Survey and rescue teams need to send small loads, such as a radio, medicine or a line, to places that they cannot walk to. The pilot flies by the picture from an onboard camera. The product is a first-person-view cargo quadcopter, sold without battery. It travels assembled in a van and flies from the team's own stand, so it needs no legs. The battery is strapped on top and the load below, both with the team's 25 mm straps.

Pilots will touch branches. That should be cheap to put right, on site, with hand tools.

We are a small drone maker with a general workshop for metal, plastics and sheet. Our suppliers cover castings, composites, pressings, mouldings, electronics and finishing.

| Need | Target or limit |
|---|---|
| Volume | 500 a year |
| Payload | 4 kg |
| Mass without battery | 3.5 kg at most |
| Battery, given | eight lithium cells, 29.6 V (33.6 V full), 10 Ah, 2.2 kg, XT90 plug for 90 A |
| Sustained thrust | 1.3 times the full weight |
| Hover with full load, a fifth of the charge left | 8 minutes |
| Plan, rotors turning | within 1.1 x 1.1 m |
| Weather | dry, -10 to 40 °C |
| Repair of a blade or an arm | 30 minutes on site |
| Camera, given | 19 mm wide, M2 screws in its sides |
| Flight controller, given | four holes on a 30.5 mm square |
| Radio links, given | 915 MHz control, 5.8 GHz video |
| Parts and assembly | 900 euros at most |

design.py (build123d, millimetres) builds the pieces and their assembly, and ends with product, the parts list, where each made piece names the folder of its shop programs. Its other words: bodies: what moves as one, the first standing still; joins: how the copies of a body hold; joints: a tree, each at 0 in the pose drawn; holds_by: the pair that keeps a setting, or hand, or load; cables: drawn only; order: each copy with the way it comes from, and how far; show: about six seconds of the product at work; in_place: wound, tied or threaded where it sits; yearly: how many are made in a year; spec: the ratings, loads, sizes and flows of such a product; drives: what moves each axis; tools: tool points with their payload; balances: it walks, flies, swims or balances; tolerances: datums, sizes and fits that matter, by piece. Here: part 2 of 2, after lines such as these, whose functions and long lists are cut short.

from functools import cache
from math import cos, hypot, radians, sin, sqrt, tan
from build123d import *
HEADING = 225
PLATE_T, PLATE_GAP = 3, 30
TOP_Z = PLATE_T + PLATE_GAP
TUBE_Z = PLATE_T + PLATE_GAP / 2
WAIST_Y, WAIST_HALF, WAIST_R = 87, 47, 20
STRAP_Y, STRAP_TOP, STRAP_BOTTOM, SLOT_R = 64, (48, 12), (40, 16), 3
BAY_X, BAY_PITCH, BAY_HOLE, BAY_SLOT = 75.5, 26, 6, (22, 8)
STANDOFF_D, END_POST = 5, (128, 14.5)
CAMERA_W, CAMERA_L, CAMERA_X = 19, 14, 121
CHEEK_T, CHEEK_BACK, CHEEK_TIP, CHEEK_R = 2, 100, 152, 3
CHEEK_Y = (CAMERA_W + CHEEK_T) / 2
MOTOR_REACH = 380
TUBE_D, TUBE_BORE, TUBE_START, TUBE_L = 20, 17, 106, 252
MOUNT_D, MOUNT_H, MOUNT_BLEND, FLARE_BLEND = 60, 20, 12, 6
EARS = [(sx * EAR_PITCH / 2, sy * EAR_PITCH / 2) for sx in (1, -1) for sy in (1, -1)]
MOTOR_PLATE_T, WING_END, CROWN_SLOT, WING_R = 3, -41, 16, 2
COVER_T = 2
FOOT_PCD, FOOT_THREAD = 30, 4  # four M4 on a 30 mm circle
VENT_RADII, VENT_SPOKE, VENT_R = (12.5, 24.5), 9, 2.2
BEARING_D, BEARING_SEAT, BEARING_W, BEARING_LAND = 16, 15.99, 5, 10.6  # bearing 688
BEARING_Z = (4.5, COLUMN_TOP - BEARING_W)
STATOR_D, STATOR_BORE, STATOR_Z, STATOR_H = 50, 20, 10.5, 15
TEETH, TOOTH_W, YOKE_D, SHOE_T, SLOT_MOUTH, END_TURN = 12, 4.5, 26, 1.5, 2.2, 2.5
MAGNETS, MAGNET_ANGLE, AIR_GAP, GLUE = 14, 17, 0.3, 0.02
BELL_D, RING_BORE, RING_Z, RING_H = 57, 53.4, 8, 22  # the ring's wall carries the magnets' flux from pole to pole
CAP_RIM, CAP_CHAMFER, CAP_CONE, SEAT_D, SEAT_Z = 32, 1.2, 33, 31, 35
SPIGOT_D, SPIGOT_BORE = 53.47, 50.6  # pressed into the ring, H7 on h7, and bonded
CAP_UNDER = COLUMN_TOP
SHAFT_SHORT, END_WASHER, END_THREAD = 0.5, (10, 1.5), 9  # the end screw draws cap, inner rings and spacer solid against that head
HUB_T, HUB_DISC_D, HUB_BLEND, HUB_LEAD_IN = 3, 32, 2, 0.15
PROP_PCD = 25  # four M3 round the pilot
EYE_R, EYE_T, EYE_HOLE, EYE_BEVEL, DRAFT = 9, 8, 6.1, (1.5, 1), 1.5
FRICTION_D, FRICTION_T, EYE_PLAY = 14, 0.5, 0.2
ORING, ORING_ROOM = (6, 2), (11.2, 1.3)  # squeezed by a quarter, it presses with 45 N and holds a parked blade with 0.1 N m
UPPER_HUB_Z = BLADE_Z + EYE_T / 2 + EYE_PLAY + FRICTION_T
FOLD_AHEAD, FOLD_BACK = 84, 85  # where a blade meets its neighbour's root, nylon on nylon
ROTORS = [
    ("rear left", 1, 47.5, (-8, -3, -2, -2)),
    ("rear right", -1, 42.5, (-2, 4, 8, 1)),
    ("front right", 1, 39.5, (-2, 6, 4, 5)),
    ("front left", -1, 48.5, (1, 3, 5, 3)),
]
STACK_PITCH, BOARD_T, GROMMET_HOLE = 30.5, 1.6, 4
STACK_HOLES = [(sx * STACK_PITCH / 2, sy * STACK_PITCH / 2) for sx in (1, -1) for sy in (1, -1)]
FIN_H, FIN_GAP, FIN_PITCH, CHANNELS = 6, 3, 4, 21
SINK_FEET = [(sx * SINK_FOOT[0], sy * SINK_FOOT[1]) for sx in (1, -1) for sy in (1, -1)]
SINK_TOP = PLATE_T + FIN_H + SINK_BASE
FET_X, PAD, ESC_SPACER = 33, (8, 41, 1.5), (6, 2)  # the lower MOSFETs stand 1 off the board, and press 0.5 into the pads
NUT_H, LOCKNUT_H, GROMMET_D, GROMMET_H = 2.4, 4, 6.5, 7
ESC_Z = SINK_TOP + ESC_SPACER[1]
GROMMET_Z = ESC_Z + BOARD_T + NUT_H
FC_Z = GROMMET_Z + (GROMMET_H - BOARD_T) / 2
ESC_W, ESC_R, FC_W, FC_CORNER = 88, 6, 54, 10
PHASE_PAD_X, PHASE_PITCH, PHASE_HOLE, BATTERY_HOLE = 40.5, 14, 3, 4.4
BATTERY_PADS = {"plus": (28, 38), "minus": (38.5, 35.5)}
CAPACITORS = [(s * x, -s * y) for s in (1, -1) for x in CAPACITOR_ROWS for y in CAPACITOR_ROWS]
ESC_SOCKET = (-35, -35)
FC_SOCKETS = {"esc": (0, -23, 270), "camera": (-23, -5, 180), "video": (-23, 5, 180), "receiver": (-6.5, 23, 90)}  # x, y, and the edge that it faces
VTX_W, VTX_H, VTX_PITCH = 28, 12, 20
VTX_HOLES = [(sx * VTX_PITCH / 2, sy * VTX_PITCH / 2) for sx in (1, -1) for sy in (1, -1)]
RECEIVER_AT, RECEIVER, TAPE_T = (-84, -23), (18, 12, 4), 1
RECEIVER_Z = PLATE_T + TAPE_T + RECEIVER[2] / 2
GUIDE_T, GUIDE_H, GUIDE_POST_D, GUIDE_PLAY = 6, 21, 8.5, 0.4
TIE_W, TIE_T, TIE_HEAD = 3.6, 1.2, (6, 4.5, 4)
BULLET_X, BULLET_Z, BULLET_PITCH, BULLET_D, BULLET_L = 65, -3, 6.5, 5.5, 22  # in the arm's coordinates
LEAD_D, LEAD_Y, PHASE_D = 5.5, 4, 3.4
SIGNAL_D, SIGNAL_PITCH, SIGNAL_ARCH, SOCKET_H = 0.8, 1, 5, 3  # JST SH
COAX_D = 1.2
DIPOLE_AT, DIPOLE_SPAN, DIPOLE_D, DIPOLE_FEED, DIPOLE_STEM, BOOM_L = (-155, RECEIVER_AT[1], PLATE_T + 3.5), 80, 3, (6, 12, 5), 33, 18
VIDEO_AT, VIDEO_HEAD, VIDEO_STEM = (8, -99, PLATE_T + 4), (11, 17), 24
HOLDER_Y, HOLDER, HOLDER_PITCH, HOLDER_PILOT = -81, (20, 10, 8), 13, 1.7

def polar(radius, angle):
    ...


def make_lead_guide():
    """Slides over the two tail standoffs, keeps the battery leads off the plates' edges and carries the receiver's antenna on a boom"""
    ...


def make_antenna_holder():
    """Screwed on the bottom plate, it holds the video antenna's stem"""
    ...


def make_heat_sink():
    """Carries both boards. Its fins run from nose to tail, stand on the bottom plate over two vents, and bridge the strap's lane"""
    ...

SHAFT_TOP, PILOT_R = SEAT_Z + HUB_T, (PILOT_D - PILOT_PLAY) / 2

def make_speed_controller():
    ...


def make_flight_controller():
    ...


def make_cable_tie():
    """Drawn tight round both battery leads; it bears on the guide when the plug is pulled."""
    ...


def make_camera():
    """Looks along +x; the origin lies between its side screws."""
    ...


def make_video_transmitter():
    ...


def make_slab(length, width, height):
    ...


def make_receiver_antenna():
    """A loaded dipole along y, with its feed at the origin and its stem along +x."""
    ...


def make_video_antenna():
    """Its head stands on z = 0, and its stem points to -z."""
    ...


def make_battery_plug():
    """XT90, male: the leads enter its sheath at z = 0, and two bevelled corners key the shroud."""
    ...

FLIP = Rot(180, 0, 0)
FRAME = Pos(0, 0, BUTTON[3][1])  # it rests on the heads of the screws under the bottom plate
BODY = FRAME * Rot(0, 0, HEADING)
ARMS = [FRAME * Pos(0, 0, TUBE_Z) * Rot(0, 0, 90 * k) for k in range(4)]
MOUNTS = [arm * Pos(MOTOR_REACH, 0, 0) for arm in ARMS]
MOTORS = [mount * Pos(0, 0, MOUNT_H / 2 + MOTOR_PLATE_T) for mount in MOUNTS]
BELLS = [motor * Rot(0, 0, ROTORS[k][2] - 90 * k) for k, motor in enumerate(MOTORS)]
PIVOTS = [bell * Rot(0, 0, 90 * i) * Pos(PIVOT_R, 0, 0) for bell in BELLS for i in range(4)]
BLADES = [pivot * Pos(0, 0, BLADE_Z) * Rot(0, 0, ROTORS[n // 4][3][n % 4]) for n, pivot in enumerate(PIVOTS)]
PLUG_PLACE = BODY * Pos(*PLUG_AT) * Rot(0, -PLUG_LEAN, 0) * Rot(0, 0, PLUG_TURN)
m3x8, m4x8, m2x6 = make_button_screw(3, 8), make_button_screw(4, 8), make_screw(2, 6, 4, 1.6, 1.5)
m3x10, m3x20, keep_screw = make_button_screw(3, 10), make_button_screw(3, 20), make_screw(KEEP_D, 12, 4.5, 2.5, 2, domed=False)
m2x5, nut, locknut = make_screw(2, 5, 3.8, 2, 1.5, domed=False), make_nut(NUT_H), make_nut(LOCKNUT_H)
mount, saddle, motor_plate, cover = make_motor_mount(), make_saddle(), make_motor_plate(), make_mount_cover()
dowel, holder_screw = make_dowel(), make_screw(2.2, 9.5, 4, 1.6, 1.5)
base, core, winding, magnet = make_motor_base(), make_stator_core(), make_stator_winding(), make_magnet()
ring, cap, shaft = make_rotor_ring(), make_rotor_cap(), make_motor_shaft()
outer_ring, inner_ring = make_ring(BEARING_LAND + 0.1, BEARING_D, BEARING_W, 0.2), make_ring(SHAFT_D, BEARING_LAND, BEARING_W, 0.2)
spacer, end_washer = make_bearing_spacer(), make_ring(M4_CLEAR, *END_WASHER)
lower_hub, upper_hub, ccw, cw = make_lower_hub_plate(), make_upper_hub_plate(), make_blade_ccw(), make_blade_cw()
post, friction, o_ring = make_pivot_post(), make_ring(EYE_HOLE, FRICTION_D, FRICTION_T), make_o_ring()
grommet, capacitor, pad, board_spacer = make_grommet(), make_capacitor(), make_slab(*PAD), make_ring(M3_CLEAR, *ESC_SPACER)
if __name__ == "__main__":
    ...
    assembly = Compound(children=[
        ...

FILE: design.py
        *[at * Pos(0, 0, MOUNT_H / 2) * motor_plate for at in MOUNTS],  # Motor plate
        *[at * Pos(x, y, 0) * m3x8 for at in MOTORS for x, y in EARS],  # Ear screw
        *[at * Pos(0, 0, -MOUNT_H / 2 - COVER_T) * cover for at in MOUNTS],  # Mount cover
        *[at * Pos(x, y, -MOUNT_H / 2 - COVER_T) * FLIP * m3x8 for at in MOUNTS for x, y in EARS],  # Cover screw
        *[at * base for at in MOTORS],  # Motor base
        *[at * Pos(*polar(FOOT_PCD / 2, 45 + 90 * i), -MOTOR_PLATE_T) * FLIP * m4x8 for at in MOTORS for i in range(4)],  # Motor screw
        *[at * Pos(0, 0, STATOR_Z) * core for at in MOTORS],  # Stator core
        *[at * Pos(0, 0, STATOR_Z) * winding for at in MOTORS],  # Stator winding
        *[at * Pos(0, 0, z) * outer_ring for at in MOTORS for z in BEARING_Z],  # Bearing outer ring
        *[at * Pos(0, 0, z) * inner_ring for at in BELLS for z in BEARING_Z],  # Bearing inner ring
        *[at * shaft for at in BELLS],  # Motor shaft
        *[at * cap for at in BELLS],  # Rotor cap
        *[at * Pos(0, 0, RING_Z) * ring for at in BELLS],  # Rotor ring
        *[at * Rot(0, 0, 360 / MAGNETS * i - MAGNET_ANGLE / 2) * Pos(0, 0, STATOR_Z) * magnet for at in BELLS for i in range(MAGNETS)],  # Magnet
        *[at * Pos(0, 0, BEARING_Z[0] + BEARING_W) * spacer for at in BELLS],  # Bearing spacer
        *[at * Pos(0, 0, BEARING_Z[0] - END_WASHER[1]) * end_washer for at in BELLS],  # Shaft washer
        *[at * Pos(0, 0, BEARING_Z[0] - END_WASHER[1]) * FLIP * m4x8 for at in BELLS],  # Shaft screw
        *[at * Pos(0, 0, SEAT_Z) * lower_hub for at in BELLS],  # Lower hub plate
        *[at * Pos(0, 0, UPPER_HUB_Z) * upper_hub for at in BELLS],  # Upper hub plate
        *[at * Pos(*polar(PROP_PCD / 2, 45 + 90 * i), SHAFT_TOP) * m3x8 for at in BELLS for i in range(4)],  # Propeller screw
        *[at * Pos(0, 0, SEAT_Z) * post for at in PIVOTS],  # Pivot post
        *[at * Pos(0, 0, UPPER_HUB_Z + HUB_T) * m3x10 for at in PIVOTS],  # Pivot screw
        *[at * Pos(0, 0, (EYE_T + EYE_PLAY - ORING_ROOM[1]) / 2) * o_ring for at in BLADES],  # O-ring
        *[at * Pos(0, 0, z) * friction for at in PIVOTS for z in (SHAFT_TOP, UPPER_HUB_Z - FRICTION_T)],  # Friction washer
        *[at * ccw for n, at in enumerate(BLADES) if ROTORS[n // 4][1] > 0],  # Blade CCW
        *[at * cw for n, at in enumerate(BLADES) if ROTORS[n // 4][1] < 0],  # Blade CW
        BODY * Pos(0, 0, PLATE_T) * make_heat_sink(),  # Heat sink-1
        *[BODY * Pos(x, y, 0) * FLIP * m3x8 for x, y in SINK_FEET],  # Sink screw
        *[FRAME * Rot(0, 0, 90 * k) * Pos(FET_X, 0, SINK_TOP) * pad for k in range(4)],  # Thermal pad
        *[FRAME * Pos(x, y, PLATE_T + FIN_H) * FLIP * m3x20 for x, y in STACK_HOLES],  # Stack screw
        *[FRAME * Pos(x, y, SINK_TOP) * board_spacer for x, y in STACK_HOLES],  # Board spacer
        *[FRAME * Pos(x, y, ESC_Z + BOARD_T) * nut for x, y in STACK_HOLES],  # Stack nut
        *[FRAME * Pos(x, y, GROMMET_Z) * grommet for x, y in STACK_HOLES],  # Grommet
        *[FRAME * Pos(x, y, GROMMET_Z + GROMMET_H) * locknut for x, y in STACK_HOLES],  # Stack locknut
        FRAME * Pos(0, 0, ESC_Z) * make_speed_controller(),  # Speed controller-1
        *[FRAME * Pos(x, y, ESC_Z + BOARD_T) * capacitor for x, y in CAPACITORS],  # Capacitor
        FRAME * Pos(0, 0, FC_Z) * make_flight_controller(),  # Flight controller-1
        BODY * Pos(CAMERA_X, 0, TUBE_Z) * make_camera(),  # Camera-1
        *[BODY * Pos(CAMERA_X, s * (CHEEK_Y + CHEEK_T / 2), TUBE_Z) * Rot(-90 * s, 0, 0) * m2x5 for s in (1, -1)],  # Camera screw
        BODY * Pos(BAY_X, 0, PLATE_T) * make_video_transmitter(),  # Video transmitter-1
        *[BODY * Pos(BAY_X + x, y, 0) * FLIP * m2x6 for x, y in VTX_HOLES],  # Transmitter screw
        BODY * Pos(*RECEIVER_AT, PLATE_T) * make_slab(*RECEIVER[:2], TAPE_T),  # Foam tape-1
        BODY * Pos(*RECEIVER_AT, PLATE_T + TAPE_T) * make_slab(*RECEIVER),  # Receiver-1
        BODY * Pos(-END_POST[0], 0, PLATE_T) * make_lead_guide(),  # Lead guide-1
        BODY * Pos(GUIDE_T / 2 - END_POST[0] + (TIE_HEAD[0] - TIE_W) / 2, 0, TUBE_Z) * make_cable_tie(),  # Cable tie-1
        BODY * Pos(*DIPOLE_AT) * make_receiver_antenna(),  # Receiver antenna-1
        BODY * Pos(VIDEO_AT[0], HOLDER_Y, PLATE_T) * make_antenna_holder(),  # Antenna holder-1
        *[BODY * Pos(VIDEO_AT[0] + s * HOLDER_PITCH / 2, HOLDER_Y, 0) * FLIP * holder_screw for s in (1, -1)],  # Holder screw
        BODY * Pos(*VIDEO_AT) * Rot(90, 0, 0) * make_video_antenna(),  # Video antenna-1
        PLUG_PLACE * make_battery_plug(),  # Battery plug-1
    ])


# ---------------------------------------------------------------- Product
def copies(piece, count, lot=0):
    """The names of that many copies; lot 1 gives the next as many, and so on."""
    return [f"{piece}-{lot * count + i + 1}" for i in range(count)]


def point(place, x=0, y=0, z=0):
    return [round(v, 2) for v in (place * Pos(x, y, z)).position]


def way(place, x, y, z):
    return [round(v, 4) for v in ((place * Pos(x, y, z)).position - place.position).normalized()]


def blade_copy(n):
    return f"Blade {'CCW' if ROTORS[n // 4][1] > 0 else 'CW'}-{n // 8 * 4 + n % 4 + 1}"


def blade_joint(n):
    return f"{ROTORS[n // 4][0]} blade {n % 4 + 1}"


def fold_range(n):
    _, hand, _, parked = ROTORS[n // 4]
    return sorted(hand * angle - parked[n % 4] for angle in (FOLD_AHEAD, -FOLD_BACK))


def put(names, side=None, travel=None):
    step = {"put": [names] if isinstance(names, str) else names}
    return step | {"from": side, "travel": travel} if side else step


def cable(d, colour, *stations):
    """Each station: a place, a point in it, and the way the cable runs there."""
    return {"d": d, "finish": f"{colour} plastic", "through": [["frame", point(place, *at), way(place, *along)] for place, at, along in stations]}


def made(folder, material, finish):
    return {"folder": folder, "material": material, "finish": finish}


def female(d, pitch, start, end):
    return {"male": False, "d": d, "pitch": pitch, "from": list(start), "to": list(end)}


ABOVE, BELOW = [0, 0, 1], [0, 0, -1]


def arm_steps(k):
    """One arm with its motor, built aside."""
    n, inward, outward = k + 1, way(ARMS[k], -1, 0, 0), way(ARMS[k], 1, 0, 0)
    # Each bell is balanced to 2 g mm, with putty on the ring's free lip and inside the cap's spigot
    bell = [put(f"Rotor cap-{n}"), put(f"Motor shaft-{n}", ABOVE, 35), put(f"Rotor ring-{n}", BELOW, 30), put(copies("Magnet", MAGNETS, k), BELOW, 30)]
    motor = [put(f"Motor base-{n}"),
             put([f"Bearing outer ring-{2 * k + 1}", f"Bearing inner ring-{2 * k + 1}"], BELOW, 15), put(f"Bearing spacer-{n}", ABOVE, 25),
             put([f"Bearing outer ring-{2 * k + 2}", f"Bearing inner ring-{2 * k + 2}"], ABOVE, 15),
             put([f"Stator core-{n}", f"Stator winding-{n}"], ABOVE, 30),
             {"group": f"bell {n}", "steps": bell}, put(f"@bell {n}", ABOVE, 35),
             put(f"Shaft washer-{n}", BELOW, 10), put(f"Shaft screw-{n}", BELOW, 15),
             put(f"Motor plate-{n}", BELOW, 10), put(copies("Motor screw", 4, k), BELOW, 15)]
    tube = [put(f"Arm tube-{n}"), put(f"Tube sleeve-{2 * k + 1}", inward, 40), put(f"Tube sleeve-{2 * k + 2}", outward, 40), put(f"Wire bush-{n}", inward, 10)]
    return [put(f"Motor mount-{n}"), {"group": f"tube {n}", "steps": tube}, put(f"@tube {n}", inward, 60),
            {"group": f"saddle {n}", "steps": [put(f"Saddle-{n}"), put(f"Saddle dowel-{n}", ABOVE, 20)]}, put(f"@saddle {n}", BELOW, 20),
            put(copies("Saddle screw", 2, k), BELOW, 25),
            {"group": f"motor {n}", "steps": motor}, put(f"@motor {n}", ABOVE, 15), put(copies("Ear screw", 4, k), ABOVE, 50),
            put(f"Mount cover-{n}", BELOW, 10), put(copies("Cover screw", 4, k), BELOW, 15)]


def propeller_steps(k):
    """Stacked from the lower plate up. Its four blades are a set, matched on a moment scale within 2 g mm; the whole is then balanced by sanding a tip."""
    washers = copies("Friction washer", 8, k)
    return [put(f"Lower hub plate-{k + 1}"), put(copies("Pivot post", 4, k), BELOW, 20), put(washers[::2], ABOVE, 15),
            put([blade_copy(4 * k + i) for i in range(4)], ABOVE, 25), put(copies("O-ring", 4, k), ABOVE, 10), put(washers[1::2], ABOVE, 10),
            put(f"Upper hub plate-{k + 1}", ABOVE, 10), put(copies("Pivot screw", 4, k), ABOVE, 15)]


def phase_lead(k, side):
    """From its pad on the speed controller to its bullet connector."""
    return cable(PHASE_D, "black", (ARMS[k], (PHASE_PAD_X, side * PHASE_PITCH, ESC_Z + BOARD_T + PHASE_D / 2 - TUBE_Z), (1, 0, 0)),
                 (ARMS[k], (BULLET_X, side * BULLET_PITCH, BULLET_Z), (1, 0, 0)))


def motor_lead(k, side):
    """From its bullet connector through the tube, and up to the winding."""
    arm, y, foot = ARMS[k], side * (PHASE_D + 0.1), MOUNT_H / 2 + MOTOR_PLATE_T
    rise = MOTOR_REACH - VENT_RADII[0] - 2.5
    return cable(PHASE_D, "black", (arm, (BULLET_X + BULLET_L, side * BULLET_PITCH, BULLET_Z), (1, 0, 0)),
                 (arm, (TUBE_START, y, 0), (1, 0, 0)), (arm, (rise - 12, y, 0), (1, 0, 0)),
                 (arm, (rise, y, 12), (0, 0, 1)), (arm, (rise, y, foot + STATOR_Z - END_TURN), (0, 0, 1)))


def battery_lead(pole, colour, side):
    return cable(LEAD_D, colour, (FRAME, (*BATTERY_PADS[pole], ESC_Z + BOARD_T + LEAD_D / 2), (1, 1, 0)),
                 (BODY, (10 - END_POST[0], side * LEAD_Y, TUBE_Z), (-1, 0, 0)), (BODY, (-8 - END_POST[0], side * LEAD_Y, TUBE_Z), (-1, 0, 0)),
                 (PLUG_PLACE, (0, side * LEAD_Y, 0), (0, 0, 1)))


def signal_lead(socket, heading, colours, *onward):
    """Cores that rise from a socket of the flight controller and arch away under the top plate; the colour "-" leaves a way of the plug empty.
    onward: places, each with the way there; the cores lie side by side along its y."""
    x, y, facing = FC_SOCKETS[socket]
    plug = FRAME * Pos(x, y, FC_Z + BOARD_T + SOCKET_H)
    stations = [(plug * Rot(0, 0, facing), (0, 0, 1)), (plug * Rot(0, 0, heading) * Pos(SIGNAL_ARCH, 0, SIGNAL_ARCH), (1, 0, 0)), *onward]
    cores = colours.split()
    return [cable(SIGNAL_D, colour, *[(place, (0, (i - (len(cores) - 1) / 2) * SIGNAL_PITCH, 0), along) for place, along in stations])
            for i, colour in enumerate(cores) if colour != "-"]


def coax(*stations):
    """Each station: a point in the plates' coordinates, and the way there."""
    return cable(COAX_D, "black", *[(BODY, at, along) for at, along in stations])


def rotor_moves(turns):
    return {f"{name} rotor": hand * 360 * turns for name, hand, _, _ in ROTORS}


THRUST = 60  # of one rotor at 7000 rpm
PHENOLIC = "phenolic laminate"
CARBON = "carbon fibre laminate"  # ten times as stiff, for the arms
BLADE_NYLON = "PA6-GF30"
STATOR = "wound brushless motor stator 5015, 12 slots, 330 rpm/V, 34 V 60 A"
ANODISED = "#242426 anodised"
BLACK_STEEL = {"finish": "blackened steel"}
STAINLESS = {"finish": "stainless steel"}
ROTOR_PIECES = {"Rotor cap": 1, "Rotor ring": 1, "Magnet": MAGNETS, "Motor shaft": 1, "Bearing inner ring": 2, "Bearing spacer": 1, "Shaft washer": 1, "Shaft screw": 1,
                "Lower hub plate": 1, "Upper hub plate": 1, "Propeller screw": 4, "Pivot post": 4, "Pivot screw": 4, "Friction washer": 8}

product = {
    "name": "Tube-arm FPV quadcopter with four-blade folding propellers",
    "yearly": 500,
    "pieces": {
        "Top plate": made("top_plate", PHENOLIC, "#303032 plastic"),
        "Bottom plate": made("bottom_plate", PHENOLIC, "#303032 plastic"),
        "Camera cheek": made("camera_cheek", PHENOLIC, "#303032 plastic"),
        "Motor plate": made("motor_plate", PHENOLIC, "#1c1c1e plastic"),
        "Mount cover": made("mount_cover", PHENOLIC, "#1c1c1e plastic"),
        "Arm tube": made("arm_tube", CARBON, "#303032 plastic"),
        "Tube sleeve": made("tube_sleeve", PHENOLIC, "#303032 plastic"),
        "Lower clamp": made("lower_clamp", "aluminium 6061-T6", ANODISED),
        "Upper clamp": made("upper_clamp", "aluminium 6061-T6", ANODISED),
        "Motor mount": made("motor_mount", "aluminium 6061-T6", ANODISED),
        "Saddle": made("saddle", "aluminium 6061-T6", ANODISED),
        "Motor base": made("motor_base", "aluminium 6061-T6", ANODISED),
        "Rotor cap": made("rotor_cap", "aluminium 6061-T6", ANODISED),
        "Rotor ring": made("rotor_ring", "mild steel S235", "black paint"),
        "Motor shaft": made("motor_shaft", "stainless steel 420", "stainless steel"),
        "Bearing spacer": made("bearing_spacer", "aluminium 6061-T6", "aluminium"),
        "Pivot post": made("pivot_post", "stainless steel 303", "stainless steel"),
        "Lower hub plate": made("lower_hub_plate", "aluminium 7075-T6", ANODISED),
        "Upper hub plate": made("upper_hub_plate", "aluminium 7075-T6", ANODISED),
        "Blade CCW": made("blade_ccw", BLADE_NYLON, "#343436 plastic"),
        "Blade CW": made("blade_cw", BLADE_NYLON, "#343436 plastic"),
        "Lead guide": made("lead_guide", "PA12", "black plastic"),
        "Antenna holder": made("antenna_holder", "PA12", "black plastic"),
        "Heat sink": made("heat_sink", "aluminium 6061-T6", ANODISED),
        "Speed controller": made("speed_controller", "FR4", "black plastic"),
        "Flight controller": made("flight_controller", "FR4", "black plastic"),
        "Standoff": {"bought": "round aluminium standoff M3 x 30", "material": "aluminium 6061-T6", "finish": ANODISED, "grams": 1.1,
                     "threads": [female(3, 0.5, (0, 0, 0), (0, 0, 10)), female(3, 0.5, (0, 0, PLATE_GAP), (0, 0, PLATE_GAP - 10))]},
        **{name: {"bought": "ISO7380 M3x8", **STAINLESS} for name in ("Top screw", "Bottom screw", "Clamp foot screw", "Ear screw", "Cover screw", "Sink screw")},
        "Propeller screw": {"bought": "ISO7380 M3x8", **BLACK_STEEL},
        "Clamp screw": {"bought": "ISO7380 M3x25", **STAINLESS},
        "Saddle screw": {"bought": "ISO4762 M3x16"},
        "Motor screw": {"bought": "ISO7380 M4x8"},
        "Shaft screw": {"bought": "ISO7380 M4x8"},
        "Stack screw": {"bought": "ISO7380 M3x20"},
        "Keep screw": {"bought": "ISO4762 M2.5x12"},
        "Pivot screw": {"bought": "ISO7380 M3x10", **STAINLESS},
        "Holder screw": {"bought": "TAPPING 2.2x9.5"},
        "Camera screw": {"bought": "ISO4762 M2x5", **BLACK_STEEL},
        "Transmitter screw": {"bought": "ISO7045 M2x6"},
        "Stack nut": {"bought": "ISO4032 M3"},
        "Stack locknut": {"bought": "ISO10511 M3"},
        "Clamp dowel": {"bought": "ISO2338 2.5x5"},
        "Saddle dowel": {"bought": "ISO2338 2.5x5"},
        "Bearing outer ring": {"bought": "BEARING 688"},
        "Bearing inner ring": {"bought": "BEARING 688"},
        "O-ring": {"bought": "ORING 6x2"},
        "Shaft washer": {"bought": "thick washer 4.3 x 10 x 1.5, hardened", "material": "stainless steel 420", "finish": "stainless steel", "grams": 0.8},
        "Stator core": {"bought": STATOR, "material": "electrical steel M270-35A", "finish": "steel", "grams": 105},
        "Stator winding": {"bought": STATOR, "material": "copper", "finish": "#3a2418 paint", "grams": 52},
        "Magnet": {"bought": "neodymium arc magnet N45SH 15 x 7.7 x 1.4", "material": "steel", "finish": "nickel", "grams": 1.2},
        "Friction washer": {"bought": "acetal washer 6.1 x 14 x 0.5", "material": "acetal (POM)", "finish": "black plastic", "grams": 0.1},
        "Thermal pad": {"bought": "soft insulating thermal gap pad 41 x 8 x 1.5, 6 W/mK", "material": "silicone", "finish": "grey rubber", "grams": 1.5},
        "Board spacer": {"bought": "aluminium spacer 3.2 x 6 x 2", "material": "aluminium 6061-T6", "finish": "aluminium", "grams": 0.1},
        "Grommet": {"bought": "silicone damping grommet M3 x 7", "material": "silicone", "finish": "blue rubber", "grams": 0.2},
        "Capacitor": {"bought": "hybrid polymer capacitor 150 uF 50 V, 10 x 12.5, 3.5 A ripple at 125 C", "finish": "aluminium", "grams": 1.5},
        "Camera": {"bought": "FPV micro camera 19 mm, 5 V 0.6 W", "finish": "black plastic", "grams": 9,
                   "threads": [female(2, 0.4, (0, s * CAMERA_W / 2, 0), (0, s * (CAMERA_W / 2 - 4), 0)) for s in (1, -1)]},
        "Video transmitter": {"bought": "5.8 GHz video transmitter in a finned case, 12 V 8 W", "material": "aluminium 6061-T6", "finish": ANODISED, "grams": 18,
                              "threads": [female(2, 0.4, (x, y, 0), (x, y, 5)) for x, y in VTX_HOLES]},
        "Receiver": {"bought": "915 MHz radio receiver, 5 V 0.5 W", "finish": "black plastic", "grams": 2},
        "Foam tape": {"bought": "double-sided foam tape 18 x 12 x 1", "material": "foam", "finish": "black rubber", "grams": 0.1},
        "Receiver antenna": {"bought": "915 MHz T dipole antenna, 80 mm", "finish": "black plastic", "grams": 3},
        "Video antenna": {"bought": "5.8 GHz circularly polarised stub antenna", "finish": "black plastic", "grams": 3},
        "Wire bush": {"bought": "silicone cable bush for a 14 mm bore", "material": "silicone", "finish": "black rubber", "grams": 0.5},
        "Bullet connector": {"bought": "4 mm gold bullet connector pair in heat-shrink, 70 A", "material": "brass C360", "finish": "black plastic", "grams": 2},
        "Cable tie": {"bought": "cable tie 3.6 mm", "material": "PA6", "finish": "black plastic", "grams": 0.3},
        "Battery plug": {"bought": "XT90 battery plug, male, 500 V 90 A", "material": "PA6", "finish": "#f4e44c plastic", "grams": 8},
    },
    "bodies": {
        "frame": ["Bottom plate-1"],
        **{f"{name} bell": [c for piece, count in ROTOR_PIECES.items() for c in copies(piece, count, k)] for k, (name, *_) in enumerate(ROTORS)},
        **{blade_joint(n): [blade_copy(n), f"O-ring-{n + 1}"] for n in range(16)},
    },

    "joins": [
        *[join for k in range(4) for n in [k + 1] for join in (
            [f"Clamp dowel-{n}", f"Lower clamp-{n}", "press"], [f"Saddle dowel-{n}", f"Saddle-{n}", "press"],
            [f"Arm tube-{n}", f"Lower clamp-{n}", "clamp"], [f"Arm tube-{n}", f"Upper clamp-{n}", "clamp"],
            [f"Arm tube-{n}", f"Saddle-{n}", "clamp"], [f"Arm tube-{n}", f"Motor mount-{n}", "clamp"],
            *[[sleeve, f"Arm tube-{n}", "glue"] for sleeve in copies("Tube sleeve", 2, k)],
            [f"Wire bush-{n}", f"Tube sleeve-{2 * k + 1}", "press"],
            *[[outer, f"Motor base-{n}", "press"] for outer in copies("Bearing outer ring", 2, k)],  # a light press, with retaining compound
            *[[inner, f"Motor shaft-{n}", "press"] for inner in copies("Bearing inner ring", 2, k)],  # a push fit, h5, which the end screw clamps
            [f"Stator core-{n}", f"Motor base-{n}", "glue"],
            [f"Rotor cap-{n}", f"Rotor ring-{n}", "press"],  # on bare metal, with retaining compound for 150 C, which holds when the cap shrinks in the cold
            [f"Motor shaft-{n}", f"Rotor cap-{n}", "press"],  # only centres the cap: the shaft's head takes the thrust
            *[[post, f"Lower hub plate-{n}", "press"] for post in copies("Pivot post", 4, k)], [f"Thermal pad-{n}", "Heat sink-1", "glue"],
            *[[magnet, f"Rotor ring-{n}", "glue"] for magnet in copies("Magnet", MAGNETS, k)])],
        *[[capacitor, "Speed controller-1", "solder"] for capacitor in copies("Capacitor", len(CAPACITORS))],
        ["Foam tape-1", "Bottom plate-1", "glue"], ["Receiver-1", "Foam tape-1", "glue"],
        ["Receiver antenna-1", "Lead guide-1", "glue"], ["Video antenna-1", "Antenna holder-1", "glue"],
    ],
    "joints": [
        *[{"name": f"{name} rotor", "type": "hinge", "on": "frame", "moves": f"{name} bell", "at": point(MOTORS[k], z=BEARING_Z[1]), "axis": ABOVE}
          for k, (name, *_) in enumerate(ROTORS)],
        *[{"name": blade_joint(n), "type": "hinge", "on": f"{ROTORS[n // 4][0]} bell", "moves": blade_joint(n), "at": point(BLADES[n]), "axis": ABOVE,
           "range": fold_range(n), "holds_by": [f"Friction washer-{2 * n + 2}", f"O-ring-{n + 1}"]} for n in range(16)],
    ],
    # Direct drive, 0.029 N m/A: 31 A for the rated torque, 60 A for the peak. With a 2.2 kg pack and 4 kg of load it weighs 9.3 kg, and a rotor gives
    #   23 N at 4300 rpm and 0.6 N m, which hovers; 35 N at 5300 rpm and 0.9 N m; 60 N at 7000 rpm and 1.5 N m, where a blade pulls 900 N on its pivot.
    #   A rotor starts on a ramp, under 0.4 N m until it turns at 1000 rpm, so that its blades swing out and don't strike their back stops
    "drives": [{"joint": f"{name} rotor", "by": [f"Stator core-{k + 1}", f"Rotor ring-{k + 1}"], "rated": 0.9, "peak": 1.7, "speed": 42000, "brake": False}
               for k, (name, *_) in enumerate(ROTORS)],
    "tools": [{"on": "Bottom plate-1", "at": point(BODY), "payload_kg": 4}],
    "balances": True,
    # Rails
    #   VBAT   eight-cell pack on the XT90, 24 to 33.6 V; 45 A in hover with full load; two 10 AWG leads to the speed controller, which has a clamp diode
    #          and eight capacitors for 28 A of ripple. A shunt in the minus lead measures the current, and the flight controller takes the throttle back
    #          to hold it to the plug's 90 A, in bursts too. The drives have no fuse, as on any multirotor; the plug isolates them
    #   12 V   step-down converter on the speed controller, 0.6 A: the gate drivers; from it 3.3 V, 0.25 A: the four processors
    #   12 V   step-down converter on the flight controller, 1 A, behind a 0.75 A fuse of its own: the video transmitter alone
    #   5 V    step-down converter on the flight controller, 0.6 A: camera, buzzer and receiver; from it 3.3 V, 0.6 A: processor, display chip and sensors.
    #          The converter and USB each feed it through a diode, so that USB doesn't reach VBAT
    # Loads
    #   each motor          three half bridges of its channel, two 60 V MOSFETs to a switch, sensorless; three 14 AWG wires through its arm, on bullet connectors.
    #                       Its processor bounds the duty by the back-EMF, to 60 A, shuts a stalled rotor off, and derates from 100 C at its thermistor.
    #                       With all four at the rated torque the board loses 22 W, and stands 45 K over the air on its heat sink
    #   flight controller   VBAT behind a 2 A fuse, four DShot lines, telemetry and current; eight-wire harness to the speed controller;
    #                       USB under the left window, with a TVS array at its socket
    #   gyro, barometer     on the flight controller, by SPI and I2C
    #   camera              5 V, ground, video; three-wire lead. The display chip writes volts, charge used, link and warnings into its signal
    #   video transmitter   12 V, ground, video, control; four-wire lead; coax to its antenna
    #   receiver            5 V, ground, serial port; four-wire lead on a five-way plug, too wide for the 12 V socket; coax to its antenna.
    #                       Its disarm switch cuts the drives; on a lost link the craft levels off, sinks by its barometer and sounds the buzzer
    "cables": [
        *[lead(k, side) for k in range(4) for side in (1, 0, -1) for lead in (phase_lead, motor_lead)],
        battery_lead("plus", "red", -1), battery_lead("minus", "black", 1),
        *signal_lead("esc", 200, "red black white white white white yellow green",
                     (FRAME * Pos(*ESC_SOCKET, ESC_Z + BOARD_T + SOCKET_H) * Rot(0, 0, HEADING), (0, 0, -1))),
        *signal_lead("camera", HEADING, "red black yellow", (BODY * Pos(CAMERA_X - CAMERA_L / 2, 0, TUBE_Z), (1, 0, 0))),
        *signal_lead("video", 190, "red black yellow white", (BODY * Pos(BAY_X - VTX_W / 2, -VTX_W / 4, PLATE_T + VTX_H / 2), (1, 0, -0.3))),
        *signal_lead("receiver", 45, "red black yellow white -", (BODY * Pos(-ESC_W / 2, RECEIVER_AT[1], TOP_Z - 7) * Rot(0, 0, 180), (1, 0, -0.3)),
                     (BODY * Pos(*RECEIVER_AT, RECEIVER_Z) * Rot(0, 0, 180) * Pos(-RECEIVER[0] / 2, 0, 0), (1, 0, -0.5))),
        coax(((RECEIVER_AT[0] - RECEIVER[0] / 2, RECEIVER_AT[1], RECEIVER_Z), (-1, 0, 0)), ((DIPOLE_AT[0] + DIPOLE_STEM, *DIPOLE_AT[1:]), (-1, 0, 0))),
        coax(((BAY_X, -VTX_W / 2, PLATE_T + VTX_H / 3), (0, -1, 0)), ((WAIST_HALF, -STRAP_Y + 12, PLATE_T + COAX_D), (-1, -0.5, 0)),
             ((VIDEO_AT[0], VIDEO_AT[1] + VIDEO_STEM, VIDEO_AT[2]), (0, -1, 0))),
    ],
    # Every screw that has no locknut goes in with thread lock: M2.5 with 0.5 N m, M3 with 0.8, M4 with 1.8
    "order": [
        put("Bottom plate-1"),
        put(copies("Standoff", 12), ABOVE, 10), put(copies("Bottom screw", 12), BELOW, 15),
        *[step for k in range(4) for step in (
            {"group": f"clamp {k + 1}", "steps": [put(f"Lower clamp-{k + 1}"), put(f"Clamp dowel-{k + 1}", ABOVE, 20)]},
            put(f"@clamp {k + 1}", ABOVE, 35), put(copies("Clamp foot screw", 4, k), BELOW, 15))],
        {"group": "speed controller", "steps": [put("Speed controller-1"), put(copies("Capacitor", len(CAPACITORS)), ABOVE, 10)]},
        {"group": "power stage", "steps": [put("Heat sink-1"), put(copies("Thermal pad", 4), ABOVE, 10), put(copies("Stack screw", 4), BELOW, 30),
                                           put(copies("Board spacer", 4), ABOVE, 25), put("@speed controller", ABOVE, 25), put(copies("Stack nut", 4), ABOVE, 20)]},
        put("@power stage", ABOVE, 35), put(copies("Sink screw", 4), BELOW, 15),
        *[step for k in range(4) for step in (
            {"group": f"arm {k + 1}", "steps": arm_steps(k)}, put(f"@arm {k + 1}", ABOVE, 35),
            put(f"Upper clamp-{k + 1}", ABOVE, 25), put(copies("Keep screw", 2, k), ABOVE, 25))],
        put(copies("Bullet connector", 12), ABOVE, 25),  # their halves come soldered to the leads, and are pushed together here
        {"group": "flight controller", "steps": [put("Flight controller-1"), put(copies("Grommet", 4), ABOVE, 10)]},
        put("@flight controller", ABOVE, 25), put(copies("Stack locknut", 4), ABOVE, 15),
        put("Video transmitter-1", ABOVE, 35), put(copies("Transmitter screw", 4), BELOW, 10),
        put("Foam tape-1", ABOVE, 35), put("Receiver-1", ABOVE, 35),
        put("Antenna holder-1", ABOVE, 35), put(copies("Holder screw", 2), BELOW, 15), put("Video antenna-1", way(BODY, 0, -1, 0), 30),
        put("Lead guide-1", ABOVE, 35), put("Receiver antenna-1", way(BODY, -1, 0, 0), 35), put("Battery plug-1", ABOVE, 20),  # the plug stands on its leads
        put("Cable tie-1") | {"in_place": "tied"},
        {"group": "camera", "steps": [put("Camera-1"), *[step for n, side in ((1, 1), (2, -1)) for step in (
            put(f"Camera cheek-{n}", way(BODY, 0, side, 0), 10), put(f"Camera screw-{n}", way(BODY, 0, side, 0), 10))]]},
        put("@camera", ABOVE, 40),
        put("Top plate-1", ABOVE, 20),
        put(copies("Clamp screw", 24), ABOVE, 30), put(copies("Top screw", 12), ABOVE, 15),
        *[step for k in range(4) for step in (
            {"group": f"propeller {k + 1}", "steps": propeller_steps(k)}, put(f"@propeller {k + 1}", ABOVE, 20), put(copies("Propeller screw", 4, k), ABOVE, 25))],
    ],
    "show": [
        {"move": {blade_joint(n): -ROTORS[n // 4][1] * 60 for n in range(16)}, "seconds": 1},
        {"move": {blade_joint(n): -ROTORS[n // 4][3][n % 4] for n in range(16)} | rotor_moves(1), "seconds": 1.5},
        {"move": rotor_moves(8), "seconds": 3.5, "steady": True},
    ],
    "tolerances": {
        "Rotor cap": {"features": [{"at": [SPIGOT_D / 2, 0, CAP_UNDER - 1], "size": "h7"}]},
        "Rotor ring": {"features": [{"at": [RING_BORE / 2, 0, RING_H - 2], "size": "H7"}]},
    },
    "spec": {
        "grams": 2750,
        "volts": 33.6,
        "loads": [{"on": "Rotor cap-1", "newtons": THRUST, "way": ABOVE}],  # the four arms are alike
        "mates": [["Motor base-1", f"PCD {FOOT_PCD}"], ["Flight controller-1", f"holes {STACK_PITCH}"]],
    },
}
